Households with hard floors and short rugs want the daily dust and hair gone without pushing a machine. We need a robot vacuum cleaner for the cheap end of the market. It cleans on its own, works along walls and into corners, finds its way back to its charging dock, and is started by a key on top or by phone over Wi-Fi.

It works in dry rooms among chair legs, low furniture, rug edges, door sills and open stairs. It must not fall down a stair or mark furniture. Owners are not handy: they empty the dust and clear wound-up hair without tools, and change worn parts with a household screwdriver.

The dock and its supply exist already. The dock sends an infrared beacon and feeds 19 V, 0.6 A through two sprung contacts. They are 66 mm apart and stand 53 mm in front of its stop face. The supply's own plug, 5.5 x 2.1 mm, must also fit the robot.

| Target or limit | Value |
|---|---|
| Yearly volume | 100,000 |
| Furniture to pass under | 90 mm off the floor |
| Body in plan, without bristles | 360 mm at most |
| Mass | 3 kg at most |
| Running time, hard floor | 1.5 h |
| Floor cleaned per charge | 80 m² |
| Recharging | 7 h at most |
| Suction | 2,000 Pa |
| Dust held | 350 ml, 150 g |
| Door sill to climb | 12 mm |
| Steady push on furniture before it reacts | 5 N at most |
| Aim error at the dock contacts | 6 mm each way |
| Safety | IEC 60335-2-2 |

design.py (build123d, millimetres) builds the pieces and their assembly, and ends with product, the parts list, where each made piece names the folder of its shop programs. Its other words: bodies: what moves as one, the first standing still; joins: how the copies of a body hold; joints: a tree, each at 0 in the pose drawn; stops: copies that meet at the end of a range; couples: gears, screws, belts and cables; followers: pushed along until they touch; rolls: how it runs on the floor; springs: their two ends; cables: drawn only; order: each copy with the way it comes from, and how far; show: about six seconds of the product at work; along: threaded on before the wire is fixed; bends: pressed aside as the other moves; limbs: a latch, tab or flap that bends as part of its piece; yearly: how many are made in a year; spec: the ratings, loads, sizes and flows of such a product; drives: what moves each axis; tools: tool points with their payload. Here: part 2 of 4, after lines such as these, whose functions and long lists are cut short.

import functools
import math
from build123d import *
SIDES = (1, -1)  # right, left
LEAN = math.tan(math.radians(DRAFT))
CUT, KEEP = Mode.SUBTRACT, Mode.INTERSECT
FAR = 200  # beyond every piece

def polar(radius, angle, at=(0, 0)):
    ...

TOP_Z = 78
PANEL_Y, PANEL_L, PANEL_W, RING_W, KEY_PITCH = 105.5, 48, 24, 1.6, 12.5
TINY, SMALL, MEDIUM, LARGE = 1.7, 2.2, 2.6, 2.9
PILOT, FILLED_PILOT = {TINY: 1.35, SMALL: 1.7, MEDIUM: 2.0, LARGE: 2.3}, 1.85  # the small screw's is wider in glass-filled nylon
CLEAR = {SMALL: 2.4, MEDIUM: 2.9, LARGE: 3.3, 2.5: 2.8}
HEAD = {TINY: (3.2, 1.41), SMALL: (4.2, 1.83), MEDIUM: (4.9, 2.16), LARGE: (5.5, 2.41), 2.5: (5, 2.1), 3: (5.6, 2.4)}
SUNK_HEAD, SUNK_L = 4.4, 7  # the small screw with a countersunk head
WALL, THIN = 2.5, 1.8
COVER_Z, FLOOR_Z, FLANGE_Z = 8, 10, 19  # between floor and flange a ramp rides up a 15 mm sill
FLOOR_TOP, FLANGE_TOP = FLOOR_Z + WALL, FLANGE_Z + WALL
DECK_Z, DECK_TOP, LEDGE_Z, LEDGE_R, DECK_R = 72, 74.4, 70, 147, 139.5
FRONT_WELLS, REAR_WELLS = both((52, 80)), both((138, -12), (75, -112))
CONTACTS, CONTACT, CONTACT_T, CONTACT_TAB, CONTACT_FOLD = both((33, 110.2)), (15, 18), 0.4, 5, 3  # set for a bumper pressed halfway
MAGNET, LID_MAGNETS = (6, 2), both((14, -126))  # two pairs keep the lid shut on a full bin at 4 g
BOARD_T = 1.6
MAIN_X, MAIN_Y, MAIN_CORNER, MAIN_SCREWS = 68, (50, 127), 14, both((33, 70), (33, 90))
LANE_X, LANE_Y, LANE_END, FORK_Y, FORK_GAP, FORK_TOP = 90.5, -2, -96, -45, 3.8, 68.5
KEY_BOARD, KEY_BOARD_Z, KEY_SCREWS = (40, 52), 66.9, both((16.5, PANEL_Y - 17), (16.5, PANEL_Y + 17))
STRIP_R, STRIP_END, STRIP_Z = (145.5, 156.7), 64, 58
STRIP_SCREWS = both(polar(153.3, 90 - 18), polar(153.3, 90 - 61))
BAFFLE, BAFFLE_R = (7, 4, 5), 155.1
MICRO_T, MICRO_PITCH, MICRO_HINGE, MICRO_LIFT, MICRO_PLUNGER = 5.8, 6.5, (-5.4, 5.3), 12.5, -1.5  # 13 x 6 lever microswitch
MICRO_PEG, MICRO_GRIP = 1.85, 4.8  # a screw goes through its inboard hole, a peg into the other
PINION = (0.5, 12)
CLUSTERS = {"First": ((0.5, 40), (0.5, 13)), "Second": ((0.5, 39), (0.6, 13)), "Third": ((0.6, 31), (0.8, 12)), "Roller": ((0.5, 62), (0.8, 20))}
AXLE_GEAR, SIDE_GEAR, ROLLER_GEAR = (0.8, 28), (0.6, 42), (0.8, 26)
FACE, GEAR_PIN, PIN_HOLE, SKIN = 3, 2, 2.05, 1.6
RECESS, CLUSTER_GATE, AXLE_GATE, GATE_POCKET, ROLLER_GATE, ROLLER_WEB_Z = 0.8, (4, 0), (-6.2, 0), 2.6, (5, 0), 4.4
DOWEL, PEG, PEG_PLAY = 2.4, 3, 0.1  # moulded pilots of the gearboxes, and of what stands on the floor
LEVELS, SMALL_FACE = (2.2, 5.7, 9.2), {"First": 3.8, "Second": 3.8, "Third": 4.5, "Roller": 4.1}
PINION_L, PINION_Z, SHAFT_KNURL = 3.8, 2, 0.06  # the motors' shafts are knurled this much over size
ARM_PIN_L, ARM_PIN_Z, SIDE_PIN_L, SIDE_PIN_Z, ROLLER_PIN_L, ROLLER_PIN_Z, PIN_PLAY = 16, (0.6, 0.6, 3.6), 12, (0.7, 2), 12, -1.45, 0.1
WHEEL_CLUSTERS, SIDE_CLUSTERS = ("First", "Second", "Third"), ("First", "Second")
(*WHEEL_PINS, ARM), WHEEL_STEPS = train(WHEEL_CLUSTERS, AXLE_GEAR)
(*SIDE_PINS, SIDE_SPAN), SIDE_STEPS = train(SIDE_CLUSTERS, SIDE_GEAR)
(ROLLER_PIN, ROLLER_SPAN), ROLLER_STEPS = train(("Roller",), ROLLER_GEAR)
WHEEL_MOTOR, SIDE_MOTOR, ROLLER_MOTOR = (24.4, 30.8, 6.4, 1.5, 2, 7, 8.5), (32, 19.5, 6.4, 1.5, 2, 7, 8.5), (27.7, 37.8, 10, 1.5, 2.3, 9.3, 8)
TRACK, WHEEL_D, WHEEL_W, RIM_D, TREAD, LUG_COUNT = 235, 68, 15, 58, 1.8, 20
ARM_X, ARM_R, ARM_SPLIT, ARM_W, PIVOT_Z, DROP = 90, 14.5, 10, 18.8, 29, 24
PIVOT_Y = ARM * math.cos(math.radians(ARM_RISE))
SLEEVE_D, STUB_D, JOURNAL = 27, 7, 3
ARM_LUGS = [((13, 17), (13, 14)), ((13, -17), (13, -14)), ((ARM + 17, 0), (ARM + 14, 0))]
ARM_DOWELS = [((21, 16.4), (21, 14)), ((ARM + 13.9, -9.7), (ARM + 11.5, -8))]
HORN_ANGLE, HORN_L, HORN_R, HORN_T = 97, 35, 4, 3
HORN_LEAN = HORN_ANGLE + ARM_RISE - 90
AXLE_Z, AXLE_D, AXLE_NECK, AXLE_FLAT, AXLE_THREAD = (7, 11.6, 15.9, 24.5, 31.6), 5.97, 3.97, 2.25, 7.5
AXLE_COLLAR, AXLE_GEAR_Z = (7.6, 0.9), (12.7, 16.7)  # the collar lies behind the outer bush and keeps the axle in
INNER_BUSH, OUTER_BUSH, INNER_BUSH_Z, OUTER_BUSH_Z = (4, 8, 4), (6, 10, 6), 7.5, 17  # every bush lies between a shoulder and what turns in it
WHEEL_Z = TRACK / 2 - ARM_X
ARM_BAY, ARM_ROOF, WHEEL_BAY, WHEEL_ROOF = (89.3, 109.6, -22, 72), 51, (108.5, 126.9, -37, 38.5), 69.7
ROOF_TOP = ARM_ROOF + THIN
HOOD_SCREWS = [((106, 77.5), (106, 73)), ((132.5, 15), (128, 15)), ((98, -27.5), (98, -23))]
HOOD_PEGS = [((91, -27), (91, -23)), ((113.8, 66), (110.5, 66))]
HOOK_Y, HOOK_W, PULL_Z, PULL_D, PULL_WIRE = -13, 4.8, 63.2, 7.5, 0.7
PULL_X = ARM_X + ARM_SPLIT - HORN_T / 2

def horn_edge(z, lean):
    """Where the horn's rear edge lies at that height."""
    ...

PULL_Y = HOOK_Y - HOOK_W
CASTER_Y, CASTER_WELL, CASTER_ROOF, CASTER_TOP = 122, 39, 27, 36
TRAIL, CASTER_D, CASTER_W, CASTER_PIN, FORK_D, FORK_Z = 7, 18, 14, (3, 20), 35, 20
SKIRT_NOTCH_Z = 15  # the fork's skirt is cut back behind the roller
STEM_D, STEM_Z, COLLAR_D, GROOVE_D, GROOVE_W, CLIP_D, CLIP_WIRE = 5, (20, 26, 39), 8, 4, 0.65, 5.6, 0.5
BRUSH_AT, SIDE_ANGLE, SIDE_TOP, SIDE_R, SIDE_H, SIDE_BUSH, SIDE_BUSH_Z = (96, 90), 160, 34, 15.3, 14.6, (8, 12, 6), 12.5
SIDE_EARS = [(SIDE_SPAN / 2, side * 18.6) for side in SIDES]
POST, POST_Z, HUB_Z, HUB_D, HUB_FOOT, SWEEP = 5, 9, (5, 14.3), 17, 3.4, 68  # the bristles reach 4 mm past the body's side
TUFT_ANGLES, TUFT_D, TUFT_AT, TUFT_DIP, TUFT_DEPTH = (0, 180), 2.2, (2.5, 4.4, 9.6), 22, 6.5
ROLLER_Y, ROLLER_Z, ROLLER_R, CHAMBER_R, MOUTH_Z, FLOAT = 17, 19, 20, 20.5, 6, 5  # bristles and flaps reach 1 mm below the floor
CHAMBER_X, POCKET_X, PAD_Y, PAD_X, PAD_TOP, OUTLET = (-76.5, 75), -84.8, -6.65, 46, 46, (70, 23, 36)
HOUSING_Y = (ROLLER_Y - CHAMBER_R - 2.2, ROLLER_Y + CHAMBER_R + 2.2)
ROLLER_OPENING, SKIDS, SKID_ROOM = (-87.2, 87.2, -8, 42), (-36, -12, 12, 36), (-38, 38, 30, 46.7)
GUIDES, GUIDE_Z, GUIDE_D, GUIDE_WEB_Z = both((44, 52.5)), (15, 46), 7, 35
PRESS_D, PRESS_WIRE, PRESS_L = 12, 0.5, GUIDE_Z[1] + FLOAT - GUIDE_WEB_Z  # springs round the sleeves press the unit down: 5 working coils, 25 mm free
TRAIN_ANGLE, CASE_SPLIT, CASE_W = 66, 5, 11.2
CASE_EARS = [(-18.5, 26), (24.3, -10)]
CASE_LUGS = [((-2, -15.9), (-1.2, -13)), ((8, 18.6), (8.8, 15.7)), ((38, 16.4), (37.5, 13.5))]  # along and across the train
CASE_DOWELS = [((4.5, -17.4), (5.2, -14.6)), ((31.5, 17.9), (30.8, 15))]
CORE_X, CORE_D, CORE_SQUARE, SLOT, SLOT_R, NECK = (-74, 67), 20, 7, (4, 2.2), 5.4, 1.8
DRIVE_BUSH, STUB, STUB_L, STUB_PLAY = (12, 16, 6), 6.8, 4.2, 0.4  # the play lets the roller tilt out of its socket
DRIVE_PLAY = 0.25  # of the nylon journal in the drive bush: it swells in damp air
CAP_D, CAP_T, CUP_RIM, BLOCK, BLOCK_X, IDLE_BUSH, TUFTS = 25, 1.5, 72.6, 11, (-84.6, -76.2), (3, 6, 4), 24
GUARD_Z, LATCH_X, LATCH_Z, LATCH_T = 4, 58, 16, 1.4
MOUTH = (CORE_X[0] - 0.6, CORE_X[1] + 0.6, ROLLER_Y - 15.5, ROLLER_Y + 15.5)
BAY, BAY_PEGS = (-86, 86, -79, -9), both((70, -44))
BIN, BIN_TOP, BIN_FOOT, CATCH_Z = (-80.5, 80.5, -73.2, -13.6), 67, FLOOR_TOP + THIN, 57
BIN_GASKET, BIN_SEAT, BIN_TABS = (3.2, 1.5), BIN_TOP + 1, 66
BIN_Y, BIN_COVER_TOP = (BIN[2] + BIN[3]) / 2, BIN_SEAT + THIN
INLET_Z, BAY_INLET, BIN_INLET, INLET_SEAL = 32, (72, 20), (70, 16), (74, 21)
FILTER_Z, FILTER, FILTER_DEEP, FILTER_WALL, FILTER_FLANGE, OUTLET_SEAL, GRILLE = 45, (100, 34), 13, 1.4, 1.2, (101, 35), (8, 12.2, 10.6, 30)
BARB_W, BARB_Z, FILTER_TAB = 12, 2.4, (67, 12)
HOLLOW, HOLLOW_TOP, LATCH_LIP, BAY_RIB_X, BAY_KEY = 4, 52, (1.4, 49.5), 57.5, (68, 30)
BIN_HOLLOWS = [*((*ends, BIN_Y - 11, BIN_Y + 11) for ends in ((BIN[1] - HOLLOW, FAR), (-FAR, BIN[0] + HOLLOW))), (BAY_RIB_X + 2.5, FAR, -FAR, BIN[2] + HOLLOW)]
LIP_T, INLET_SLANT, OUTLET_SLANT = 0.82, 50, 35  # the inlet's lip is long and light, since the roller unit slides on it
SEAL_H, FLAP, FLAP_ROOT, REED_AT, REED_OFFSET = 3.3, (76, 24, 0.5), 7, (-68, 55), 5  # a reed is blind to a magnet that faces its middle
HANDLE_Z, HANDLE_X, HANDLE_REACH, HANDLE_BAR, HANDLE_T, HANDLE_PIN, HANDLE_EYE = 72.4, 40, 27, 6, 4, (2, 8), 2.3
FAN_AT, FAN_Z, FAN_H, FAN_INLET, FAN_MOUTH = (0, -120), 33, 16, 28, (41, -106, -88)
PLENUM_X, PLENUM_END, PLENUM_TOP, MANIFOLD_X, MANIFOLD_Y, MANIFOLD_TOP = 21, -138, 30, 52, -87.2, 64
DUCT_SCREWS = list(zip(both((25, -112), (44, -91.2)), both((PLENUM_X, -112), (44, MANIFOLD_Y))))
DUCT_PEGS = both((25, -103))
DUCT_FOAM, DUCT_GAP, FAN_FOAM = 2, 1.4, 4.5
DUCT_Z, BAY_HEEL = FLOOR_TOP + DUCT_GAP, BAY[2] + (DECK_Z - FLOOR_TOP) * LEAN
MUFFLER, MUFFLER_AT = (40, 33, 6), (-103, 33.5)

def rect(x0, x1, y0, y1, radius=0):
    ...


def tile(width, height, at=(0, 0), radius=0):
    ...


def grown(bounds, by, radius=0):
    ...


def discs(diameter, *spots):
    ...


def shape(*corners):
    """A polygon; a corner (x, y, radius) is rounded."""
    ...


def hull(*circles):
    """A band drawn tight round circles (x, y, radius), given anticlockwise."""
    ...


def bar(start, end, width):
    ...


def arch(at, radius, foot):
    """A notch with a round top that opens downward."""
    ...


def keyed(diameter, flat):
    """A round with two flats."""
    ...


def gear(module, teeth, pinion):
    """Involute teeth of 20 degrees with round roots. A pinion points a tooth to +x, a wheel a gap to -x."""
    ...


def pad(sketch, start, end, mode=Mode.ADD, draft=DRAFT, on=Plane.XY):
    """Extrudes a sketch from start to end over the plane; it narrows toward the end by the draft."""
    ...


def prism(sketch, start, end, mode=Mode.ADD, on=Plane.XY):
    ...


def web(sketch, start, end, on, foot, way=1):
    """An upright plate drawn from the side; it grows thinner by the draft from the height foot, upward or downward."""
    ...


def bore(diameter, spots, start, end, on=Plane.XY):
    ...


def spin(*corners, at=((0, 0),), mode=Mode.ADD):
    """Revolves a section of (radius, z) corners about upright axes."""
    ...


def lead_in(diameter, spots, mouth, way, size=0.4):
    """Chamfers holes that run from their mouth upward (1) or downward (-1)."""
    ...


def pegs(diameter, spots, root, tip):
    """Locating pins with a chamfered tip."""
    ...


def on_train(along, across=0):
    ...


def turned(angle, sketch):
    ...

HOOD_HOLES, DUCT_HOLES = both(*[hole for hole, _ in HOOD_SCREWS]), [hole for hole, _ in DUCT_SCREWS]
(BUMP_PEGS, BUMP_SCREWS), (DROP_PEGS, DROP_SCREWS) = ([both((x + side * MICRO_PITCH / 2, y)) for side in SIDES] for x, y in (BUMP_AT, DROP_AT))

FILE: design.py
def make_charging_plate(folded=True):
    """Its tabs pass through the floor and are folded over on top."""
    t, leg = CONTACT_T, CONTACT[1] / 2
    rise = WALL - t + math.pi / 2 * 1.5 * t + CONTACT_FOLD - t
    with BuildPart() as plate:
        prism(tile(CONTACT[0], CONTACT[1] - 2 * t - 1, radius=1), -t, 0)
        for side in SIDES:
            inside = [(leg, WALL, t), (leg - CONTACT_FOLD, WALL), (leg - CONTACT_FOLD, WALL + t), (leg + t, WALL + t, 2 * t)] if folded else [(leg, rise), (leg + t, rise)]
            corners = [(leg - 2, 0), (leg, 0, t), *inside, (leg + t, -t, 2 * t), (leg - 2, -t)]
            prism(shape(*[(side * c[0], *c[1:]) for c in corners]), -CONTACT_TAB / 2, CONTACT_TAB / 2, on=Plane.YZ)
    return plate.part


def make_sheet(width, height, thickness):
    """A die-cut pad of foam or rubber."""
    with BuildPart() as sheet:
        prism(tile(width, height, radius=1), 0, thickness)
    return sheet.part


def make_battery_pad():
    return make_sheet(30, 12, 4)


def make_baffle():
    """Black foam between an infrared lamp and its receiver, up to the window."""
    return make_sheet(*BAFFLE)


def make_muffler():
    return make_sheet(*MUFFLER)


def make_inlet_flap():
    return make_sheet(*FLAP)


def make_foam_filter():
    return make_sheet(FILTER[0] - 2 * FILTER_WALL - 0.4, FILTER[1] - 2 * FILTER_WALL - 0.4, 3)


def make_fan_gasket():
    with BuildPart() as gasket:
        prism(discs(FAN_INLET + 11), 0, FAN_FOAM)
        bore(FAN_INLET + 1, [(0, 0)], 0, FAN_FOAM)
    return gasket.part


def make_bin_gasket():
    width, thickness = BIN_GASKET
    outline = (BIN[0], BIN[1], BIN[2] - BIN_Y, BIN[3] - BIN_Y)
    with BuildPart() as gasket:
        prism(grown(outline, 0, 5), 0, thickness)
        prism(grown(outline, -width, 5 - width), 0, thickness, CUT)
    return gasket.part


def make_duct_pad():
    """Lies on the floor under the duct."""
    wide, slim, step, end = MANIFOLD_X + 1, PLENUM_X + 1, MANIFOLD_Y - 1, PLENUM_END - 0.8
    half = [(wide, BAY_HEEL, 0.5), (wide, step, 1), (slim, step, 1), (slim, end, 19)]
    with BuildPart() as sheet:
        prism(shape(*half, *[(-x, y, radius) for x, y, radius in half[::-1]]), 0, DUCT_FOAM)
    return sheet.part


def make_duct_gasket():
    """An arch on the bay's rear wall, round the grille."""
    top = MANIFOLD_TOP - DUCT_Z
    half = [(MANIFOLD_X - 3.2, top - 3, 1), (MANIFOLD_X - 3.2, 0, 0.5), (MANIFOLD_X + 1, 0, 0.5), (MANIFOLD_X + 1, top + 1.2, 1)]
    with BuildPart() as gasket:
        prism(shape(*half, *[(-x, y, radius) for x, y, radius in half[::-1]]), 0, DUCT_FOAM)
    return gasket.part


def make_pinion(shaft):
    with BuildPart() as pinion:
        prism(gear(*PINION, True), 0, PINION_L)
        bore(shaft, [(0, 0)], 0, PINION_L)
    return pinion.part


def make_cluster(name):
    wheel, pinion = CLUSTERS[name]
    way = -1 if name == "Roller" else 1
    end = way * (FACE + SMALL_FACE[name])
    with BuildPart() as cluster:
        prism(gear(*wheel, False), 0, way * FACE)
        prism(discs(wheel[0] * wheel[1] - 5), 0, way * RECESS, CUT)
        prism(discs(6), 0, way * RECESS)
        prism(gear(*pinion, True), way * FACE, end)
        if name == "Roller":  # cored out
            spin((2.7, end), (2.8, way * 2.6), (5.4, way * 2.6), (5.5, end), mode=CUT)
        bore(GEAR_PIN + 0.15, [(0, 0)], -FAR, FAR)
    return cluster.part


def make_axle_gear():
    low, top = AXLE_GEAR_Z
    with BuildPart() as wheel:
        prism(gear(*AXLE_GEAR, False), low, top)
        prism(discs(16), low, top - 2.4, CUT)
        prism(discs(10), AXLE_Z[1] + 0.2, top)
        prism(keyed(AXLE_D - 0.06, AXLE_FLAT - 0.03), 0, FAR, CUT)
        bore(AXLE_COLLAR[0] + 0.4, [(0, 0)], AXLE_Z[2], top)
        bore(GATE_POCKET, [AXLE_GATE], top - RECESS, top)
    return wheel.part


def make_axle():
    start, shoulder, gear_end, wheel_start, end = AXLE_Z
    neck, r, c, collar, journal = AXLE_NECK / 2, AXLE_D / 2, 0.3, AXLE_COLLAR[0] / 2, gear_end + AXLE_COLLAR[1]
    with BuildPart() as axle:
        spin((0, start), (neck - c, start), (neck, start + c), (neck, shoulder), (r - c, shoulder), (r, shoulder + c), (r, gear_end), (collar, gear_end), (collar, journal), (r, journal),
             (r, end - c), (r - c, end), (0, end))
        flats = [rect(side * AXLE_FLAT, side * AXLE_D, -AXLE_D, AXLE_D) for side in SIDES]
        prism(flats, start, gear_end, CUT)
        prism(flats, wheel_start, end, CUT)
        bore(3, [(0, 0)], end - AXLE_THREAD, end)  # M3
        bore(2.5, [(0, 0)], end - AXLE_THREAD - 2, end)
    return axle.part


def motor_holes(motor, at=(0, 0), angle=90):
    bore(motor[2] + 0.1, [at], 0, SKIN)
    bore(CLEAR[2.5], [polar(side * motor[6], angle, at) for side in SIDES], 0, SKIN)


def make_arm_case(side):
    """The inboard half of a swing arm. Its sleeve round the motor is the pivot; the spring pulls on its horn."""
    axle, tip = [(ARM, 0)], polar(HORN_L, -side * HORN_ANGLE)
    with BuildPart() as case:
        pad(bar((0, 0), (ARM, 0), 2 * ARM_R), ARM_SPLIT, 0)
        pad([bar(*lug, 5.4) for lug in ARM_LUGS + ARM_DOWELS], ARM_SPLIT, ARM_SPLIT - 2)
        pad(bar((0, 0), tip, 2 * HORN_R), ARM_SPLIT, ARM_SPLIT - HORN_T)
        pad(bar((0, 0), (ARM, 0), 2 * (ARM_R - SKIN)), ARM_SPLIT, SKIN, CUT)
        pad(discs(SLEEVE_D), 0, -JOURNAL)
        bore(WHEEL_MOTOR[0] + 0.3, [(0, 0)], -JOURNAL, 0)
        for x, level in zip(WHEEL_PINS, LEVELS):
            pad(discs(4.4, (x, 0)), SKIN, level - 0.2)
        pad(discs(11.6, *axle), SKIN, INNER_BUSH_Z + INNER_BUSH[2])
        pad(discs(6.8, *axle), INNER_BUSH_Z, SKIN, CUT)
        bore(INNER_BUSH[1] - 0.05, axle, INNER_BUSH_Z, FAR)
        lead_in(INNER_BUSH[1], axle, INNER_BUSH_Z + INNER_BUSH[2], -1, 0.3)
        for x, z, level in zip(WHEEL_PINS, ARM_PIN_Z, LEVELS):
            bore(PIN_HOLE, [(x, 0)], z, FAR)
            lead_in(PIN_HOLE, [(x, 0)], level - 0.2, -1, 0.3)
        bore(DOWEL + PEG_PLAY, [hole for hole, _ in ARM_DOWELS], 0, ARM_SPLIT)
        lead_in(DOWEL + PEG_PLAY, [hole for hole, _ in ARM_DOWELS], ARM_SPLIT, -1)
        bore(CLEAR[SMALL], [hole for hole, _ in ARM_LUGS] + [tip], ARM_SPLIT - HORN_T, ARM_SPLIT)
        motor_holes(WHEEL_MOTOR)
    return case.part


def make_arm_cover():
    """The gears are built up in this half, whose deep holes hold their pins upright."""
    axle, under, seat = [(ARM, 0)], ARM_W - SKIN, OUTER_BUSH_Z + OUTER_BUSH[2]
    with BuildPart() as cover:
        pad(bar((0, 0), (ARM, 0), 2 * ARM_R), ARM_SPLIT, ARM_W)
        pad([bar(*lug, 5.4) for lug in ARM_LUGS], ARM_SPLIT, under)
        pad([bar(*lug, 5.4) for lug in ARM_DOWELS], ARM_SPLIT, ARM_SPLIT + 2)
        pegs(DOWEL, [hole for hole, _ in ARM_DOWELS], ARM_SPLIT, ARM_SPLIT - 8)  # they enter before the gears' pins do
        pad(discs(4.4, (WHEEL_PINS[2], 0)), ARM_W, ARM_PIN_Z[2] + ARM_PIN_L + 0.9)
        pad(bar((0, 0), (ARM, 0), 2 * (ARM_R - SKIN)), ARM_SPLIT, under, CUT)
        for x, level, name in zip(WHEEL_PINS, LEVELS, WHEEL_CLUSTERS):
            pad(discs(4.4, (x, 0)), under, level + FACE + SMALL_FACE[name] + 0.2)
        pad(discs(14, *axle), OUTER_BUSH_Z, seat + 1)
        prism(discs(STUB_D), ARM_W, ARM_W + JOURNAL)
        bore(STUB_D - 3.6, [(0, 0)], under, ARM_W + JOURNAL - SKIN)
        bore(OUTER_BUSH[1] - 0.05, axle, ARM_SPLIT, seat)
        bore(OUTER_BUSH[0] + 0.6, axle, seat, FAR)
        lead_in(OUTER_BUSH[1], axle, OUTER_BUSH_Z, 1, 0.3)
        for x, z, level, name in zip(WHEEL_PINS, ARM_PIN_Z, LEVELS, WHEEL_CLUSTERS):
            bore(PIN_HOLE, [(x, 0)], 0, z + ARM_PIN_L + PIN_PLAY)
            lead_in(PIN_HOLE, [(x, 0)], level + FACE + SMALL_FACE[name] + 0.2, 1, 0.3)
        bore(FILLED_PILOT, [hole for hole, _ in ARM_LUGS], 0, FAR)
    return cover.part


def make_wheel():
    """Pressed onto the axle's flats and flush with its end, so that the screw tightens on steel."""
    half, hub = WHEEL_W / 2, (AXLE_Z[3] - WHEEL_Z, AXLE_Z[4] - WHEEL_Z)
    rim = RIM_D / 2
    with BuildPart() as wheel:
        spin((0, hub[0]), (5.4, hub[0]), (5.5, 0), (rim - 2.1, 0), (rim - 2, -half), (rim - 0.1, -half), (rim, 0), (rim - 0.1, half), (rim - 2, half), (rim - 2.1, 2),
             (5.5, 2), (5.45, hub[1]), (0, hub[1]))
        prism([turned(angle, rect(5, rim - 1.5, -0.6, 0.6)) for angle in range(0, 360, 60)], 2, hub[1] - 0.3)
        prism(keyed(AXLE_D - 0.04, AXLE_FLAT - 0.02), *hub, CUT)
        pad(keyed(AXLE_D + 0.4, AXLE_FLAT + 0.2), hub[0], hub[0] + 2.2, CUT, 4)  # lead-in
    return wheel.part


def make_tyre():
    """Two staggered rows of lugs; one lug stands on the floor."""
    half, rim, crown, step = WHEEL_W / 2, RIM_D / 2, WHEEL_D / 2, 360 / LUG_COUNT
    with BuildPart() as tyre:
        for side in SIDES:
            first = (side < 0) * step / 2
            pad([turned(first + step * k, shape((rim + 1, -3.4), (crown + 1, -2), (crown + 1, 2), (rim + 1, 3.4))) for k in range(LUG_COUNT)], 0, side * half)
        spin((0, -half), (crown - TREAD - 0.1, -half), (crown - TREAD, 0), (crown - TREAD - 0.1, half), (0, half))
        spin((rim - 0.1, -half), (crown - 0.1, -half), (crown, 0), (crown - 0.1, half), (rim - 0.1, half), (rim, 0), mode=KEEP)
    return tyre.part


def wheel_bay(more, mode):
    x0, x1, y0, y1 = WHEEL_BAY
    top, foot, tilt = WHEEL_ROOF + more, FLOOR_TOP - 1, (WHEEL_ROOF - FLOOR_TOP) * LEAN
    with BuildPart() as bay:
        prism(shape((y0 - more, foot), (y1 + more, foot), (y1 + more - tilt, top, 28 + more), (y0 - more + tilt, top, 28 + more)), 0, FAR, on=Plane.YZ)
        pad(rect(x0 - more, x1 + more, -FAR, FAR), FLOOR_TOP, TOP_Z, KEEP)
    add(bay.part, mode=mode)


@functools.cache
def wheel_housing():
    x0, x1, y0, y1 = ARM_BAY
    with BuildPart() as housing:
        pad(grown(ARM_BAY, THIN, 3), FLOOR_TOP, ROOF_TOP)
        wheel_bay(THIN, Mode.ADD)
        pad([bar(*ear, 5.6) for ear in HOOD_SCREWS], FLOOR_TOP, FLOOR_TOP + 6.5)
        pad([bar(*ear, 5) for ear in HOOD_PEGS], FLOOR_TOP, FLOOR_TOP + 2)
        pegs(PEG, [hole for hole, _ in HOOD_PEGS], FLOOR_TOP, FLOOR_Z + 0.1)
        pad(grown(ARM_BAY, 0, 1.2), FLOOR_TOP, ARM_ROOF, CUT)
        wheel_bay(0, CUT)
        prism(rect(x0, x1 - 1.5, -0.9, 0.9), WHEEL_D / 2 + ARM_R, ARM_ROOF + 0.5)  # upper stop
        prism(arch((PIVOT_Y, PIVOT_Z), SLEEVE_D / 2 + 0.15, FLOOR_Z), x0 - 3, x0 + 3, CUT, Plane.YZ)
        prism(arch((PIVOT_Y, PIVOT_Z), STUB_D / 2 + 0.15, FLOOR_Z), x1 - 3, x1 + 3, CUT, Plane.YZ)
        # the rear end of the horn's slot is the lower stop
        prism(rect(PULL_X - 2.3, PULL_X + 2.3, horn_edge(ROOF_TOP, HORN_LEAN - DROP), PIVOT_Y + 12.2), ARM_ROOF, ROOF_TOP, CUT)
        # spring hook with its gusset and ribs
        web(shape((PULL_Y + 0.2, ROOF_TOP), (HOOK_Y + 14, ROOF_TOP), (HOOK_Y + 0.1, PULL_Z - 4), (HOOK_Y, PULL_Z + 4.5), (HOOK_Y - 7, PULL_Z + 4.5), (HOOK_Y - 7, PULL_Z + 2), (PULL_Y, PULL_Z + 2)),
            PULL_X - 1.3, PULL_X + 1.3, Plane.YZ, ROOF_TOP)
        prism([rect(LANE_X + FORK_GAP / 2 + 0.5, WHEEL_BAY[0] - 1, y, y + 1.4) for y in (HOOK_Y - 3.5, HOOK_Y + 11)] + [rect(PULL_X - 0.7, PULL_X + 0.7, HOOK_Y, HOOK_Y + 34)], ROOF_TOP, ROOF_TOP + 3.2)
        prism(rect(PULL_X - 1.6, PULL_X + 1.6, HOOK_Y - 7.4, PULL_Y + 0.2), ARM_ROOF, ROOF_TOP, CUT)
        pad(rect(LANE_X + FORK_GAP / 2, LANE_X + FORK_GAP / 2 + 1.5, y0, LANE_Y + 10), ROOF_TOP, PULL_Z + 4)  # keeps the leads from the spring
        prism(discs(MICRO_PEG, DROP_PEGS[0]), ROOF_TOP, ROOF_TOP + 3)
        prism(discs(4.4, DROP_SCREWS[0]), ARM_ROOF, ROOF_TOP - MICRO_GRIP)
        bore(PILOT[TINY], DROP_SCREWS[:1], ROOF_TOP - MICRO_GRIP, ROOF_TOP)
        bore(PILOT[MEDIUM], [hole for hole, _ in HOOD_SCREWS], FLOOR_TOP, FLOOR_TOP + 6.5)
    return housing.part


def make_wheel_housing(side):
    with BuildPart() as housing:
        add(wheel_housing())
        if side < 0:
            mirror(about=Plane.YZ, mode=Mode.REPLACE)
    return housing.part


def make_caster_fork():
    inner, outer, axle = CASTER_W / 2 + 0.4, CASTER_PIN[1] / 2, (-TRAIL, CASTER_D / 2)
    notch = inner + FORK_Z * LEAN  # flush with the cheeks
    with BuildPart() as fork:
        pad(discs(FORK_D), FORK_Z + 2.2, 12)
        pad(discs(FORK_D - 3.6), 12, FORK_Z, CUT)
        pad(rect(-notch, notch, -FORK_D, -TRAIL), 0, SKIRT_NOTCH_Z, CUT)
        with BuildPart() as cheeks:  # skids that lift the roller onto a sill
            prism(shape((-18, FORK_Z), (-18, 13), (-10, 2.5, 4), (-3, 2.5, 6), (18, 10.2), (18, FORK_Z)), -FAR, FAR, on=Plane.YZ)
            pad(discs(FORK_D - 1.5), FORK_Z, 0, KEEP)
            pad([rect(side * inner, side * (outer + 0.2), -FAR, FAR) for side in SIDES], FORK_Z, 0, KEEP)
        prism(discs(9), FORK_Z - 1, STEM_Z[1])
        bore(STEM_D - 0.06, [(0, 0)], 0, FAR)
        bore(CASTER_PIN[0], [axle], -FAR, FAR, Plane.YZ)
    return fork.part


def make_caster_roller():
    half, r, hole = CASTER_W / 2, CASTER_D / 2, CASTER_PIN[0] / 2 + 0.07
    with BuildPart() as roller:
        with BuildSketch(Plane.XZ):
            with BuildLine():
                ThreePointArc((r - 1.5, -half), (r, 0), (r - 1.5, half))
                Polyline((r - 1.5, half), (hole + half * LEAN, half), (hole, 0), (hole + half * LEAN, -half), (r - 1.5, -half))
            make_face()
        revolve(axis=Axis.Z)
        for side in SIDES:
            spin((3.3, side * half), (3.5, side), (6.1, side), (6.3, side * half), mode=CUT)
    return roller.part


def make_caster_stem():
    foot, collar, top = STEM_Z
    r, groove = STEM_D / 2, CASTER_TOP + 0.2
    with BuildPart() as stem:
        spin((0, foot), (r - 0.3, foot), (r, foot + 0.3), (r, collar), (COLLAR_D / 2, collar), (COLLAR_D / 2, CASTER_ROOF), (r, CASTER_ROOF), (r, groove), (GROOVE_D / 2, groove),
             (GROOVE_D / 2, groove + GROOVE_W), (r, groove + GROOVE_W), (r, top - 0.3), (r - 0.3, top), (0, top))
    return stem.part


def side_outline(less=0):
    return bar((0, 0), (SIDE_SPAN, 0), 2 * (SIDE_R - less))


def side_ears():
    return [bar((x, y), (x, y * 0.8), 6) for x, y in SIDE_EARS]


def make_side_lid():
    with BuildPart() as lid:
        prism([side_outline(), *side_ears()], 0, SKIN)
        prism(side_outline(SKIN + 0.1), SKIN, SKIN + 1.2)
        prism(side_outline(SKIN + 1.2), SKIN, SKIN + 1.2, CUT)
        for x, level in zip(SIDE_PINS, LEVELS):
            pad(discs(4.4, (x, 0)), SKIN, level - 0.2)
        pad(discs(4.2, (SIDE_SPAN, 0)), SKIN, LEVELS[2] + FACE)  # peg in the output gear
        bore(1.6, [(SIDE_SPAN, 0)], 0, LEVELS[2])
        for x, z, level in zip(SIDE_PINS, SIDE_PIN_Z, LEVELS):
            bore(PIN_HOLE, [(x, 0)], z - PIN_PLAY, FAR)
            lead_in(PIN_HOLE, [(x, 0)], level - 0.2, -1)
        bore(CLEAR[MEDIUM], SIDE_EARS, 0, SKIN)
        motor_holes(SIDE_MOTOR)
    return lid.part


def make_side_case():
    hub, floor, seat = [(SIDE_SPAN, 0)], SIDE_H - SKIN, SIDE_BUSH_Z + SIDE_BUSH[2]
    with BuildPart() as case:
        pad(side_outline(), SKIN, SIDE_H)
        chamfer(case.faces().sort_by(Axis.Z)[-1].edges(), 1.2)  # clears the chassis's ramp
        prism(side_ears(), SKIN, SKIN + 2)
        pad(side_outline(SKIN), SKIN, floor, CUT)
        for x, level, name in zip(SIDE_PINS, LEVELS, SIDE_CLUSTERS):
            pad(discs(4.4, (x, 0)), floor, level + FACE + SMALL_FACE[name] + 0.2)
        pad(discs(SIDE_BUSH[1] + 3.8, *hub), SIDE_BUSH_Z, seat + 0.9)
        bore(SIDE_BUSH[1] - 0.05, hub, 0, seat)
        bore(SIDE_BUSH[0] + 0.6, hub, seat, FAR)
        lead_in(SIDE_BUSH[1], hub, SIDE_BUSH_Z, 1, 0.3)
        for x, z, level, name in zip(SIDE_PINS, SIDE_PIN_Z, LEVELS, SIDE_CLUSTERS):
            bore(PIN_HOLE, [(x, 0)], 0, z + SIDE_PIN_L)
            lead_in(PIN_HOLE, [(x, 0)], level + FACE + SMALL_FACE[name] + 0.2, 1, 0.3)
        bore(CLEAR[MEDIUM], SIDE_EARS, 0, FAR)
    return case.part


def make_side_gear():
    level, neck, end = LEVELS[2], SIDE_TOP - HUB_Z[1], SIDE_TOP - POST_Z
    with BuildPart() as wheel:
        prism(gear(*SIDE_GEAR, False), level, level + FACE)
        prism(discs(20), level, level + 0.8, CUT)
        prism(discs(11), level, SIDE_BUSH_Z - 0.1)
        pad(discs(SIDE_BUSH[0] - 0.1), SIDE_BUSH_Z - 0.1, neck)
        pad(tile(POST, POST, radius=0.6), neck, end)
        pad(discs(4.3), level, neck - 3, CUT)
        bore(PILOT[MEDIUM], [(0, 0)], level, end)
    return wheel.part


def tuft_plane(k):
    """Where a tuft leaves the hub, beside its screw; z runs along the bristles and y upward."""
    return Plane(Rot(0, 0, TUFT_ANGLES[k]) * Pos(*TUFT_AT) * Rot(0, TUFT_DIP, 0) * Plane.YZ.location)


def make_brush_hub(drilled=True):
    """A cone that carries on the chassis's ramp, so that a sill slides over it."""
    (low, high), r = HUB_Z, HUB_D / 2
    seat, level = low + HEAD[MEDIUM][1], TUFT_AT[2]
    with BuildPart() as hub:
        spin((0, low), (HUB_FOOT, low), (r - 0.05, low + r - HUB_FOOT), (r, high), (0, high))
        for k in range(len(TUFT_ANGLES)):
            prism(rect(-1.6, r, -r, 1.6), 0, r, CUT, tuft_plane(k))  # spot face for the drill
        pad([turned(angle, rect(-r, r, TUFT_AT[1] + 1.9, r + 1)) for angle in TUFT_ANGLES], low, high - 1.2, CUT)
        pad([turned(angle, rect(4, 6.4, -3.6, 1.7, 1)) for angle in TUFT_ANGLES], high, level + 0.6, CUT)
        pad(tile(POST + 0.1, POST + 0.1, radius=0.5), high, POST_Z, CUT)
        bore(HEAD[MEDIUM][0] + 0.5, [(0, 0)], low, seat)
        bore(CLEAR[MEDIUM], [(0, 0)], low, high)
        for k in range(len(TUFT_ANGLES) * drilled):
            bore(TUFT_D, [(0, 0)], -TUFT_DEPTH, 1, tuft_plane(k))
    return hub.part


def chamber(wall):
    """The roller chamber from the side: round in front, square behind, open below."""
    r, foot = CHAMBER_R + wall, MOUTH_Z - 1
    return shape((ROLLER_Y - r - 0.2, foot), (ROLLER_Y + r + 0.2, foot), (ROLLER_Y + r - 0.2, ROLLER_Z + r, r - 0.5), (ROLLER_Y - r + 0.2, ROLLER_Z + r, 1 + wall))


def outlet_window():
    return rect(-OUTLET[0] / 2, OUTLET[0] / 2, *OUTLET[1:], 4)


def housing_ears():
    return [(ROLLER_Y + y, ROLLER_Z + z) for y, z in CASE_EARS]


def make_roller_housing():
    left, right = CHAMBER_X
    with BuildPart() as room:
        prism(chamber(0), -FAR, FAR, on=Plane.YZ)
        pad(rect(left - 0.3, FAR, -FAR, FAR), MOUTH_Z, TOP_Z, KEEP)
    with BuildPart() as housing:
        prism(chamber(2), -FAR, right, on=Plane.YZ)
        pad(rect(left - 2.3, FAR, -FAR, FAR), MOUTH_Z, TOP_Z, KEEP)
        pad(rect(POCKET_X - 1.7, left, ROLLER_Y - 7.6, ROLLER_Y + 7.6), MOUTH_Z, ROLLER_Z + BLOCK / 2 + 2)
        # flat face for the lip seal, parallel to the bay's wall
        heel, crown = ((PAD_Y + (z - INLET_Z) * LEAN, z) for z in (MOUTH_Z, PAD_TOP))
        web(shape(heel, (PAD_Y + 2.4, MOUTH_Z), (PAD_Y + 2.4, PAD_TOP - 6), (PAD_Y + 2, PAD_TOP), crown), -PAD_X, PAD_X, Plane.YZ, MOUTH_Z)
        for (y, z), foot in zip(housing_ears(), (ROLLER_Z + CHAMBER_R, MOUTH_Z)):
            prism(arch((y, z), 2.5, foot), right - 8, right, on=Plane.YZ)
        # sleeves that ride, greased, on the chassis's posts
        for x, y in GUIDES:
            web(shape((ROLLER_Y + 8, MOUTH_Z), (ROLLER_OPENING[3] - 0.8, MOUTH_Z), (ROLLER_OPENING[3] - 0.6, GUIDE_Z[0]), (y, GUIDE_Z[0]), (y, GUIDE_WEB_Z), (ROLLER_Y + 8, GUIDE_WEB_Z)), x - 1.2, x + 1.2, Plane.YZ, MOUTH_Z)
        pad(discs(GUIDE_D + 3.6, *GUIDES), *GUIDE_Z)
        pad([Pos(*at) * Rot(0, 0, angle) * rect(GUIDE_D / 2 + 1, PRESS_D / 2 + 0.4, -0.8, 0.8) for at in GUIDES for angle in (30, 150)], GUIDE_Z[0], GUIDE_WEB_Z)  # the spring stands on these and the web
        pad(discs(GUIDE_D + 0.55, *GUIDES), *GUIDE_Z, CUT)
        # catches for the guard; their 45 degree backs let go at a pull
        for y, way in zip(HOUSING_Y, (-1, 1)):
            for side in SIDES:
                prism(shape((y - way, MOUTH_Z), (y, MOUTH_Z), (y + way * 0.8, MOUTH_Z + 5), (y + way * 0.75, LATCH_Z - 0.6), (y + way * 0.15, LATCH_Z), (y - way, LATCH_Z)),
                      side * LATCH_X - 4, side * LATCH_X + 4, on=Plane.YZ)
        add(room.part, mode=CUT)
        pad(rect(POCKET_X - 0.1, left + 3, ROLLER_Y - BLOCK / 2 - 0.25, ROLLER_Y + BLOCK / 2 + 0.25), MOUTH_Z, ROLLER_Z + BLOCK / 2 + 0.05, CUT)
        prism(outlet_window(), 0, 1 - PAD_Y, CUT, Plane.XZ)
        bore(PILOT[SMALL], housing_ears(), right - 7, right, Plane.YZ)
    return housing.part


def case_outline(less=0):
    middle = (*on_train(ROLLER_SPAN - ROLLER_PIN), 18 - less)
    return hull((0, 0, 13.2 - less), middle, (*on_train(ROLLER_SPAN), 13.6 - less), middle)


def case_lugs():
    return [bar(on_train(*hole), on_train(*root), 5.4) for hole, root in CASE_LUGS + CASE_DOWELS]


def make_roller_case():
    """Closes the chamber's right end and carries motor, cluster and drive bush."""
    pin, (rear, front), seat = [on_train(ROLLER_SPAN - ROLLER_PIN)], CASE_EARS, SKIN - DRIVE_BUSH[2]
    dowels = [on_train(*hole) for hole, _ in CASE_DOWELS]
    with BuildPart() as case:
        prism([hull((-19.6, -10, 3), (*front, 3), (10, 12, 10), (*rear, 3)), case_outline(-0.1)], 0, SKIN)
        pad([case_outline(), *case_lugs()], SKIN, CASE_SPLIT)
        pad(case_outline(SKIN), CASE_SPLIT, SKIN, CUT)
        prism(discs(5, *pin), SKIN, SKIN + 0.2)
        pad(discs(DRIVE_BUSH[1] + 3.4), 0, seat - 0.9)
        bore(DRIVE_BUSH[1] - 0.05, [(0, 0)], seat, SKIN)
        lead_in(DRIVE_BUSH[1], [(0, 0)], SKIN, -1, 0.3)
        bore(DRIVE_BUSH[0] + 0.6, [(0, 0)], -FAR, seat)
        pad(discs(4, *pin), 0, ROLLER_PIN_Z - 1)  # a deep seat holds the pin upright for the cover
        bore(PIN_HOLE, pin, ROLLER_PIN_Z, FAR)
        lead_in(PIN_HOLE, pin, SKIN + 0.2, -1, 0.3)
        bore(DOWEL + PEG_PLAY, dowels, 1.2, FAR)
        lead_in(DOWEL + PEG_PLAY, dowels, CASE_SPLIT, -1)
        bore(FILLED_PILOT, [on_train(*hole) for hole, _ in CASE_LUGS], 0, FAR)
        bore(CLEAR[SMALL], CASE_EARS, 0, FAR)
        motor_holes(ROLLER_MOTOR, on_train(ROLLER_SPAN), TRAIN_ANGLE + 90)
    return case.part


def make_roller_cover():
    pin, under = [on_train(ROLLER_SPAN - ROLLER_PIN)], CASE_W - SKIN
    with BuildPart() as cover:
        pad(case_outline(), CASE_SPLIT, CASE_W)
        prism(case_lugs(), CASE_SPLIT, CASE_SPLIT + 2)
        pegs(DOWEL, [on_train(*hole) for hole, _ in CASE_DOWELS], CASE_SPLIT, SKIN)
        pad(case_outline(SKIN), CASE_SPLIT, under, CUT)
        prism(discs(5, *pin), under, under - 0.4)
        pad(discs(4.2), under, 5.8)  # thrust boss and peg for the output gear
        pegs(2.4, [(0, 0)], 5.8, 3)
        bore(PIN_HOLE, pin, 0, ROLLER_PIN_Z + ROLLER_PIN_L + PIN_PLAY)
        lead_in(PIN_HOLE, pin, under - 0.4, 1, 0.3)
        bore(CLEAR[SMALL], [on_train(*hole) for hole, _ in CASE_LUGS], 0, FAR)
    return cover.part


def make_roller_gear():
    """Its hollow journal is the square socket that drives the roller."""
    neck, socket = CORE_X[1] + CAP_T - CHAMBER_X[1] + 0.2, STUB + STUB_PLAY
    with BuildPart() as wheel:
        prism(gear(*ROLLER_GEAR, False), 2, 5.6)
        prism(discs(14.5), ROLLER_WEB_Z, 5.6, CUT)
        prism(discs(7.5), SKIN + 0.1, 5.6)
        prism(discs(DRIVE_BUSH[0] + 2), SKIN + 0.1, 2)
        pad(discs(DRIVE_BUSH[0] - DRIVE_PLAY), SKIN + 0.1, neck)
        pad(tile(socket, socket, radius=0.8), neck, SKIN, CUT)
        pad(tile(socket + 0.8, socket + 0.8, radius=1.2), neck, neck + 0.5, CUT, 45)
        bore(2.6, [(0, 0)], 2.8, 5.6)
    return wheel.part


def slot_section(less, reach):
    """A T-slot of the roller's core, or with play taken off, what it holds."""
    half, neck, inner, outer = SLOT[0] / 2 - less, NECK / 2 - less, SLOT_R + less, SLOT_R + SLOT[1] - less
    return shape((inner, -half), (outer, -half), (outer, -neck), (reach, -neck), (reach, neck), (outer, neck), (outer, half), (inner, half))


def core_section():
    with BuildSketch() as section:
        Circle(CORE_D / 2)
        add(tile(CORE_SQUARE, CORE_SQUARE), mode=CUT)
        add([face for angle in range(0, 360, 90) for face in turned(angle, slot_section(0, CORE_D))], mode=CUT)
    return section.face()


def make_roller_core():
    with BuildPart() as core:
        prism(core_section(), *CORE_X)
    return core.part


def make_roller_flap():
    with BuildPart() as flap:
        prism(slot_section(0.1, ROLLER_R), CORE_X[0] + 0.1, CORE_X[1] - 0.1)
    return flap.part


def make_drive_cap():
    """Its square stub enters the gear's socket; its cup keeps hair from the drive bush."""
    face = CORE_X[1]
    with BuildPart() as cap:
        pad(discs(CAP_D), face, CUP_RIM)
        pad(discs(CAP_D - 3), CUP_RIM, face + CAP_T, CUT)
        pad(tile(CORE_SQUARE - 0.05, CORE_SQUARE - 0.05, radius=0.6), face, face - 7)
        pad(tile(STUB, STUB, radius=0.8), face + CAP_T, face + CAP_T + STUB_L)
        chamfer(cap.faces().sort_by(Axis.Z)[-1].edges(), 0.4)
        pad(tile(3.6, 3.6, radius=0.5), face - 7, face + STUB_L, CUT)
    return cap.part


def make_idle_cap():
    face = CORE_X[0]
    with BuildPart() as cap:
        prism(discs(CAP_D), face - CAP_T, face)
        pad(tile(CORE_SQUARE - 0.05, CORE_SQUARE - 0.05, radius=0.6), face, face + 8)
        bore(IDLE_BUSH[0], [(0, 0)], -FAR, face + 6.5)
    return cap.part


def make_bearing_cap():
    back, mouth = BLOCK_X
    with BuildPart() as cap:
        pad(tile(BLOCK, BLOCK, radius=2.5), mouth, back)
        bore(IDLE_BUSH[1] - 0.05, [(0, 0)], mouth - IDLE_BUSH[2], mouth)
        pad(discs(5), mouth - IDLE_BUSH[2], back + 0.9, CUT)
    return cap.part

def make_guard():
    rear, front = HOUSING_Y[0] - 0.15, HOUSING_Y[1] + 0.15
    with BuildPart() as guard:
        prism(shape((rear - LATCH_T, GUARD_Z), (front - 3, GUARD_Z), (front + LATCH_T, MOUTH_Z - 1), (front + LATCH_T, MOUTH_Z), (rear - LATCH_T, MOUTH_Z)), POCKET_X - 1.6, CHAMBER_X[1], on=Plane.YZ)
        prism(grown(MOUTH, 0, 3), GUARD_Z, MOUTH_Z, CUT)
        pad([tile(2, BLOCK - 0.6, (x, ROLLER_Y)) for x in (BLOCK_X[0] + 1.2, BLOCK_X[1] - 1.8)], MOUTH_Z, ROLLER_Z - BLOCK / 2 - 0.05)  # trap the bearing cap
        skid = shape((front - 4, GUARD_Z), (front + 0.5, GUARD_Z), (front + 6.2, COVER_Z), (front + 6.2, COVER_Z + 0.6), (front + 0.2, COVER_Z + 0.6), (front + 0.1, MOUTH_Z), (front - 4, MOUTH_Z))
        for x in SKIDS:  # a sill's edge lifts the unit by these before it reaches the frame
            prism(skid, x - 1.2, x + 1.2, on=Plane.YZ)
        for y, way in ((rear, -1), (front, 1)):
            for side in SIDES:
                x = side * LATCH_X
                web(shape((x - 7.5, MOUTH_Z), (x + 7.5, MOUTH_Z), (x + 7, LATCH_Z + 3, 1.5), (x - 7, LATCH_Z + 3, 1.5)), -y, -y - way * LATCH_T, Plane.XZ, MOUTH_Z)
                pad(rect(x - 4.4, x + 4.4, y - way * 0.4, y + way * 3), GUARD_Z, LATCH_Z + 0.05, CUT)
    return guard.part


def scraper_section():
    """Its lip reaches 0.2 mm below the floor, and is laid over by so much."""
    edge, lip = MOUTH[2] - 0.5, -0.2
    return shape((edge - 6, GUARD_Z), (edge - 6, GUARD_Z - 1.1), (edge - 1.2, GUARD_Z - 1.1), (edge + 0.2, lip), (edge + 1.2, lip), (edge, GUARD_Z))


def make_scraper():
    with BuildPart() as scraper:
        prism(scraper_section(), *MOUTH[:2], on=Plane.YZ)
    return scraper.part


def grille_slots():
    count, pitch, width, height = GRILLE
    return [tile(width, height, (pitch * (k - (count - 1) / 2), FILTER_Z), 1.5) for k in range(count)]


def make_bin_bay():
    with BuildPart() as bay:
        pad(grown(BAY, 0, 4 + THIN), DECK_Z, FLOOR_TOP)
        pad(grown(BAY, -THIN, 4), DECK_Z, BIN_FOOT, CUT)
        prism(discs(4, *BAY_PEGS), FLOOR_TOP, FLOOR_Z + 0.2)
        prism(tile(*BAY_INLET, (0, INLET_Z), 4), 0, -BAY[3] + 4, CUT, Plane.XZ)
        prism(grille_slots(), -BAY[2] - 4, FAR, CUT, Plane.XZ)
        for side in SIDES:  # ribs that place the bin between its seals
            for y, way in ((BIN[2] + 0.35, -1), (BIN[3] - 0.35, 1)):
                wall = BAY[3] - 1.4 if way > 0 else BAY[2] + 1.4
                prism(shape((y, BIN_FOOT), (wall, BIN_FOOT), (wall, BIN_FOOT + 14), (y + way * 0.1, BIN_FOOT + 5)), side * BAY_RIB_X - 0.6, side * BAY_RIB_X + 0.6, on=Plane.YZ)
            end_rib = shape((side * (BIN[1] - 0.35), BIN_FOOT), (side * (BAY[1] - 1.4), BIN_FOOT), (side * (BAY[1] - 1.4), BIN_FOOT + 14), (side * (BIN[1] - 0.25), BIN_FOOT + 5))
            for y in (BIN_Y - 18, BIN_Y + 18):
                prism(end_rib, -y - 0.6, -y + 0.6, on=Plane.XZ)
        pad(rect(BAY_KEY[0] - 0.8, BAY_KEY[0] + 0.8, BAY[2] + 1.4, BIN[2] + HOLLOW - 0.8), BIN_FOOT, BAY_KEY[1])  # a bin that is turned round stands on this key
    return bay.part


def make_seal(width, height, slant):
    """A flat frame with a funnel lip."""
    mouth = (-width / 2, width / 2, -height / 2, height / 2)
    inner = SEAL_H * math.tan(math.radians(slant)) - 0.2
    outer = inner + LIP_T / math.cos(math.radians(slant))
    with BuildPart() as seal:
        prism(grown(mouth, outer + 1.8, outer + 4.8), 0, 0.9)
        pad(grown(mouth, outer, outer + 3), 0, SEAL_H, draft=slant)
        pad(grown(mouth, inner, inner + 3), 0, SEAL_H, CUT, slant)
    return seal.part


def make_bin():
    with BuildPart() as room:
        pad(grown(BIN, -THIN, 5 - THIN), BIN_TOP, BIN_FOOT + THIN)
        pad([grown(bounds, THIN, 1.5 + THIN) for bounds in BIN_HOLLOWS], BIN_FOOT, HOLLOW_TOP + THIN, CUT)
    with BuildPart() as box:
        pad(grown(BIN, 0, 5), BIN_TOP, BIN_FOOT)
        pad([grown(bounds, 0, 1.5) for bounds in BIN_HOLLOWS], BIN_FOOT, HOLLOW_TOP, CUT)
        for side in SIDES:  # catches for the cover
            prism(shape(*[(side * (BIN[1] + x), z) for x, z in ((-1, CATCH_Z), (1, CATCH_Z), (0.95, CATCH_Z + 3), (0, BIN_TOP), (-1, BIN_TOP))]), -BIN_Y - 4, -BIN_Y + 4, on=Plane.XZ)
        add(room.part, mode=CUT)
        prism(tile(*BIN_INLET, (0, INLET_Z), 4), 0, -BIN[3] + 4, CUT, Plane.XZ)
        prism(tile(*FILTER, (0, FILTER_Z), 3), -BIN[2] - 4, FAR, CUT, Plane.XZ)
    return box.part


def bin_latch(side):
    """A tab that hangs from the cover and flares into a thumb lip over the bin's hollow."""
    (flare, foot), inner, knee = LATCH_LIP, BIN[1] + 0.3, CATCH_Z - 2.5
    edge = [(inner, BIN_SEAT), (inner + 0.15, knee), (inner + flare, foot)]
    with BuildPart() as latch:
        prism(shape(*[(side * x, z) for x, z in edge], *[(side * (x + LATCH_T), z) for x, z in edge[::-1]]), -FAR, FAR, on=Plane.XZ)
        pad(rect(-FAR, FAR, BIN_Y - 7.5, BIN_Y + 7.5), BIN_SEAT, foot, KEEP)
    return latch.part


def make_bin_cover():
    pivot = (BIN_Y, HANDLE_Z)
    with BuildPart() as cover:
        prism(grown(BIN, 0, 5), BIN_SEAT, BIN_COVER_TOP)
        pad(grown(BIN, -BIN_GASKET[0] - 0.15, 2.8), BIN_SEAT, BIN_SEAT - 5)  # stiffening lip inside the gasket
        pad(grown(BIN, -BIN_GASKET[0] - 1.45, 1.5), BIN_SEAT - 5, BIN_SEAT, CUT)
        for x in (BIN_TABS, -BIN_TABS):  # tabs that find the bin's long walls
            for y, way in ((BIN[2], -1), (BIN[3], 1)):
                prism(rect(x - 4, x + 4, y - way, y + way * 1.4), BIN_SEAT, BIN_COVER_TOP)
                prism(rect(x - 4, x + 4, y + way * 0.2, y + way * 1.4), BIN_SEAT, BIN_SEAT - 3)
        for side in SIDES:
            prism(rect(side * (BIN[1] - 1), side * (BIN[1] + 0.3 + LATCH_T), BIN_Y - 7.5, BIN_Y + 7.5), BIN_SEAT, BIN_COVER_TOP)
            add(bin_latch(side))
            pad(rect(side * (BIN[1] - 0.1), side * (BIN[1] + 3), BIN_Y - 4.4, BIN_Y + 4.4), BIN_COVER_TOP, CATCH_Z - 0.05, CUT)
            prism(arch(pivot, 2.6, BIN_COVER_TOP - 0.5), side * (HANDLE_X + 0.25), side * (HANDLE_X + 3), on=Plane.YZ)
        prism(discs(3, *[(0, BIN_Y + side * (HANDLE_REACH - HANDLE_BAR / 2)) for side in SIDES]), BIN_COVER_TOP, HANDLE_Z - HANDLE_T / 2)  # the handle lies on these
        bore(HANDLE_PIN[0], [pivot], -HANDLE_X - 4, HANDLE_X + 4, Plane.YZ)
    return cover.part


def make_handle():
    inner = HANDLE_X - HANDLE_BAR
    with BuildPart() as handle:
        with BuildSketch() as bail:
            add(rect(-HANDLE_X, HANDLE_X, -HANDLE_REACH, HANDLE_REACH, 22))
            add(rect(-inner, inner, -HANDLE_REACH + HANDLE_BAR, HANDLE_REACH - HANDLE_BAR, 22 - HANDLE_BAR), mode=CUT)
            add(rect(-FAR, FAR, 0, FAR), mode=CUT)
        prism(bail.sketch, -HANDLE_T / 2, HANDLE_T / 2)
        for side in SIDES:
            prism(discs(4.6), side * inner, side * HANDLE_X, on=Plane.YZ)
            bore(HANDLE_EYE, [(0, 0)], side * (inner + 0.8), side * HANDLE_X, Plane.YZ)
    return handle.part


def make_filter_frame():
    """Snaps into the bin's rear wall; its grid is the screen ahead of foam and filter."""
    width, height = FILTER
    with BuildPart() as frame:
        prism(tile(width + 8, height + 8, radius=6), 0, FILTER_FLANGE)
        reach, tab = FILTER_TAB  # a pull tab stands off the bin's wall, over its hollow
        wing = [(width / 2 + 3, 0), (width / 2 + 6, 0), (reach, 2)]
        prism(shape(*wing, *[(x, z + FILTER_FLANGE) for x, z in wing[::-1]]), -tab / 2, tab / 2, on=Plane.XZ)
        pad(tile(width - 0.15, height - 0.15, radius=3), 0, -FILTER_DEEP)
        for side in SIDES:  # barbs, with 45 degree backs
            barb = ((-0.6, -THIN), (-0.1, -THIN), (0.5, -BARB_Z), (-0.15, -BARB_Z - 2.4), (-0.6, -BARB_Z - 2.4))
            prism(shape(*[(side * (height / 2 + y), z) for y, z in barb]), -BARB_W / 2, BARB_W / 2, on=Plane.YZ)
        pad(tile(width - 2 * FILTER_WALL, height - 2 * FILTER_WALL, radius=1.2), FILTER_FLANGE, SKIN - FILTER_DEEP, CUT)
        with BuildSketch() as grid:
            with GridLocations(8, 7.4, 12, 4):
                Rectangle(6.6, 6)
        prism(grid.sketch, -FILTER_DEEP, SKIN - FILTER_DEEP, CUT)
    return frame.part


def make_fan_duct():
    """Open below and in front, where it presses into the foam on the floor and on the bay's rear wall."""
    front = BAY_HEEL - DUCT_GAP
    with BuildPart() as duct:
        pad(rect(-MANIFOLD_X, MANIFOLD_X, MANIFOLD_Y, front), DUCT_Z, MANIFOLD_TOP)
        pad(shape((-PLENUM_X, front - 4), (-PLENUM_X, PLENUM_END, 18), (PLENUM_X, PLENUM_END, 18), (PLENUM_X, front - 4)), DUCT_Z, PLENUM_TOP)
        pad([bar(*ear, 5.6) for ear in DUCT_SCREWS], DUCT_Z, DUCT_Z + 7)
        pad([bar((x, y), (math.copysign(PLENUM_X, x), y), 6) for x, y in DUCT_PEGS], DUCT_Z, DUCT_Z + 2)
        pad(rect(-MANIFOLD_X + THIN, MANIFOLD_X - THIN, MANIFOLD_Y + THIN, 0), DUCT_Z, MANIFOLD_TOP - THIN, CUT)
        x, y = PLENUM_X - THIN, PLENUM_END + THIN
        pad(shape((-x, front - 4), (-x, y, 18 - THIN), (x, y, 18 - THIN), (x, front - 4)), DUCT_Z, PLENUM_TOP - THIN, CUT)
        bore(FAN_INLET, [FAN_AT], DUCT_Z, PLENUM_TOP)
        bore(PILOT[MEDIUM], DUCT_HOLES, DUCT_Z, PLENUM_TOP)
        bore(PEG + PEG_PLAY, DUCT_PEGS, DUCT_Z, DUCT_Z + 2)
        lead_in(PEG + PEG_PLAY, DUCT_PEGS, DUCT_Z, 1)
    return duct.part


def main_outline():
    (rear, front), x, corner = MAIN_Y, MAIN_X, MAIN_CORNER
    return [(-x, rear), (x, rear), (x, front - corner), (x - corner, front), (corner - x, front), (-x, front - corner)]


def make_main_board():
    with BuildPart() as board:
        prism(shape(*main_outline()), 0, BOARD_T)
        bore(CLEAR[LARGE], FRONT_WELLS, 0, BOARD_T)
        bore(CLEAR[MEDIUM], MAIN_SCREWS, 0, BOARD_T)
    return board.part


def make_key_board():
    with BuildPart() as board:
        prism(tile(*KEY_BOARD), 0, BOARD_T)
        bore(CLEAR[SMALL], [(x, y - PANEL_Y) for x, y in KEY_SCREWS], 0, BOARD_T)
    return board.part


def make_sensor_strip():
    with BuildPart() as board:
        with BuildSketch() as arc:
            Circle(STRIP_R[1])
            Circle(STRIP_R[0], mode=CUT)
            add(shape((0, 0), polar(2 * FAR, 90 - STRIP_END), polar(2 * FAR, 90 + STRIP_END)), mode=KEEP)
        prism(arc.sketch, 0, BOARD_T)
        bore(CLEAR[SMALL], STRIP_SCREWS, 0, BOARD_T)
    return board.part


# Bought parts
def make_screw(diameter, length, collar=0):
    """A pan head screw with a cross recess: thread-forming and pointed, or metric. A collar is its captive washer."""
    (head, high), r = HEAD[diameter], diameter / 2
    tip = [(0.1 * diameter, -length), (r, 0.8 * diameter - length)] if diameter in PILOT else [(r - 0.3, -length), (r, 0.3 - length)]
    with BuildPart() as screw:
        spin((0, -length), *tip, (r, 0), (head / 2, 0), (head / 2, 0.55 * high), (0.32 * head, high), (0, high))
        if collar:
            prism(discs(collar), 0, 0.7)
        prism([tile(head / 2, head / 8), tile(head / 8, head / 2)], 0.5 * high, high, CUT)
    return screw.part


def make_sunk_screw():
    r, head = SMALL / 2, SUNK_HEAD / 2
    with BuildPart() as screw:
        spin((0, -SUNK_L), (0.2 * r, -SUNK_L), (r, 1.6 * r - SUNK_L), (r, r - head), (head, 0), (0, 0))
        prism([tile(head, head / 4), tile(head / 4, head)], -0.8, 0, CUT)
    return screw.part


def make_pin(diameter, length, knurl=0):
    """A plain pin, or one with a knurl of that length at its far end."""
    r, c = diameter / 2, diameter / 10
    with BuildPart() as pin:
        spin((0, 0), (r - c, 0), (r, c), (r, length - c), (r - c, length), (0, length))
        if knurl:
            prism(discs(diameter + 0.1), length - c - knurl, length - c)
    return pin.part


def make_grooved_pin():
    (diameter, length), over, head, high, tip = HANDLE_PIN, 2.15, 3.5, 1.2, 0.6
    with BuildPart() as pin:
        with BuildSketch():
            Circle(diameter / 2)
            for side in SIDES:  # a ridge stands up on both sides of each groove
                with PolarLocations(over / 2 - 0.07 * diameter, 3, start_angle=17 * side - 90):
                    Circle(0.07 * diameter)
            with PolarLocations(diameter / 2, 3, start_angle=-90):
                Rectangle(0.2 * diameter, 0.2 * diameter, rotation=45, mode=CUT)
        extrude(amount=tip - length)
        spin((0, -length), (0.38 * diameter, -length), (0.49 * diameter, tip - length), (0, tip - length))
        with BuildSketch(Plane.XZ):
            with BuildLine():
                TangentArc((0, high), (head / 2, 0), tangent=(1, 0))
                Polyline((head / 2, 0), (0, 0), (0, high))
            make_face()
        revolve(axis=Axis.Z)
    return pin.part


def make_bush(inner, outer, length):
    r, c = outer / 2, 0.3
    with BuildPart() as bush:
        spin((inner / 2, 0), (r - c, 0), (r, c), (r, length - c), (r - c, length), (inner / 2, length))
    return bush.part


def make_magnet():
    with BuildPart() as magnet:
        prism(discs(MAGNET[0]), 0, MAGNET[1])
        chamfer(magnet.edges().filter_by(GeomType.CIRCLE), 0.2)
    return magnet.part


def make_clip():
    """An open wire ring. It closes into the stem's groove at a pull of the hand, so that the caster comes out for cleaning."""
    with BuildPart() as clip:
        with BuildSketch(Plane.XZ):
            with Locations(((CLIP_D - CLIP_WIRE) / 2, CLIP_WIRE / 2)):
                Circle(CLIP_WIRE / 2)
        revolve(axis=Axis.Z, revolution_arc=320)
    return clip.part


def make_motor(motor, encoder=False):
    can, length, boss, high, shaft, _, screw = motor
    with BuildPart() as case:
        spin((0, -length), (can / 2 - 0.4, -length), (can / 2 - 0.4, 3 - length), (can / 2, 3 - length), (can / 2, 0, 1), (boss / 2, 0), (boss / 2, high), (0, high))
        if encoder:  # Hall board with its socket
            prism(discs(can - 0.8), -length, -length - BOARD_T)
            prism([tile(9, 3.2, (0, side * 9.2)) for side in SIDES], -length - BOARD_T, -length - 6)
        else:
            prism([tile(2, 0.5, (0, side * (can / 2 - 4))) for side in SIDES], -length, -length - 2.5)
        bore(shaft + 0.04, [(0, 0)], -FAR, FAR)
        bore(2.5, [(0, side * screw) for side in SIDES], -3.5, 0)
    return case.part


def make_rotor(motor, encoder=False):
    _, length, _, _, shaft, reach, _ = motor
    with BuildPart() as rotor:
        prism(discs(shaft), -length - 6 * encoder, reach)
        prism(discs(shaft + SHAFT_KNURL), reach - 4.6, reach - 0.4)
        if encoder:  # magnet disc; the tail stands out of it and takes the force of pressing the pinion on
            prism(discs(13), -length - BOARD_T - 0.6, -length - 5.2)
    return rotor.part


def make_micro_case():
    with BuildPart() as case:
        prism(rect(-6.4, 6.4, -1.5, 5), 0, MICRO_T)
        chamfer(case.edges().filter_by(Axis.Z), 0.4)
        bore(2, [(side * MICRO_PITCH / 2, 0) for side in SIDES], 0, MICRO_T)
        prism(tile(2.5, 2.8, (MICRO_PLUNGER, 3.6)), MICRO_T / 2 - 0.85, MICRO_T / 2 + 0.85, CUT)
        bore(1.3, [MICRO_HINGE], MICRO_T / 2 - 1.7, MICRO_T / 2 + 1.7)
        prism(rect(-6.4, 6.4, -1.5, 5) - rect(-6.2, 6.2, -1.3, 4.8), MICRO_T - 1.2, MICRO_T - 1.05, CUT)  # joint of case and cover
    return case.part


def make_micro_lever():
    under = (MICRO_PLUNGER - MICRO_HINGE[0]) * math.tan(math.radians(MICRO_LIFT)) + MICRO_HINGE[1]
    with BuildPart() as lever:
        prism([discs(1.2, MICRO_HINGE), Pos(*MICRO_HINGE) * Rot(0, 0, MICRO_LIFT) * rect(0, 10.8, -0.15, 0.15)], MICRO_T / 2 - 1.6, MICRO_T / 2 + 1.6)
        prism(discs(1.6, (MICRO_PLUNGER, MICRO_T / 2)), -4, 0.1 - under, on=Plane.XZ)
    return lever.part


def make_micro_terminals():
    with BuildPart() as tabs:
        prism([rect(x - 0.25, x + 0.25, -5, -1.5) for x in (-5.08, 0, 5.08)], MICRO_T / 2 - 0.6, MICRO_T / 2 + 0.6)
    return tabs.part


def make_rocker_housing():
    with BuildPart() as housing:
        prism(tile(15, 10.5, radius=1), 0, 1.5)
        prism(tile(13.2, 8.2), -10.5, 0)
        prism([shape((side * 6.55, -THIN), (side * 7.3, -2.4), (side * 6.55, -6.8)) for side in SIDES], -1.9, 1.9, on=Plane.XZ)
        prism([tile(0.8, 2.8, (x, 0)) for x in (0, 5)], -16.5, -10.5)
        prism(tile(11.2, 6.8), -4, 1.5, CUT)
        bore(1.3, [(0, 0.75)], -3.85, 3.85, Plane.XZ)
    return housing.part


def make_rocker():
    with BuildPart() as rocker:
        prism(shape((-5.2, 1.8), (-4.4, -2), (4.6, -0.4), (4.9, 3.7), (-0.2, 1.8)), -3.25, 3.25, on=Plane.XZ)
        prism(discs(1.2, (0, 0.75)), -3.8, 3.8, on=Plane.XZ)
    return rocker.part


def make_jack():
    with BuildPart() as jack:
        spin((0, -13), (3.25, -13), (3.25, -8), (4, -8), (4, 0), (5, 0), (5, 2), (2.85, 2), (2.85, -7), (1, -7), (1, 1), (0, 1))
    return jack.part


def make_jack_nut():
    with BuildPart() as nut:
        with BuildSketch():
            RegularPolygon(6.5, 6, major_radius=False)
            Circle(4, mode=CUT)
        extrude(amount=4)
    return nut.part
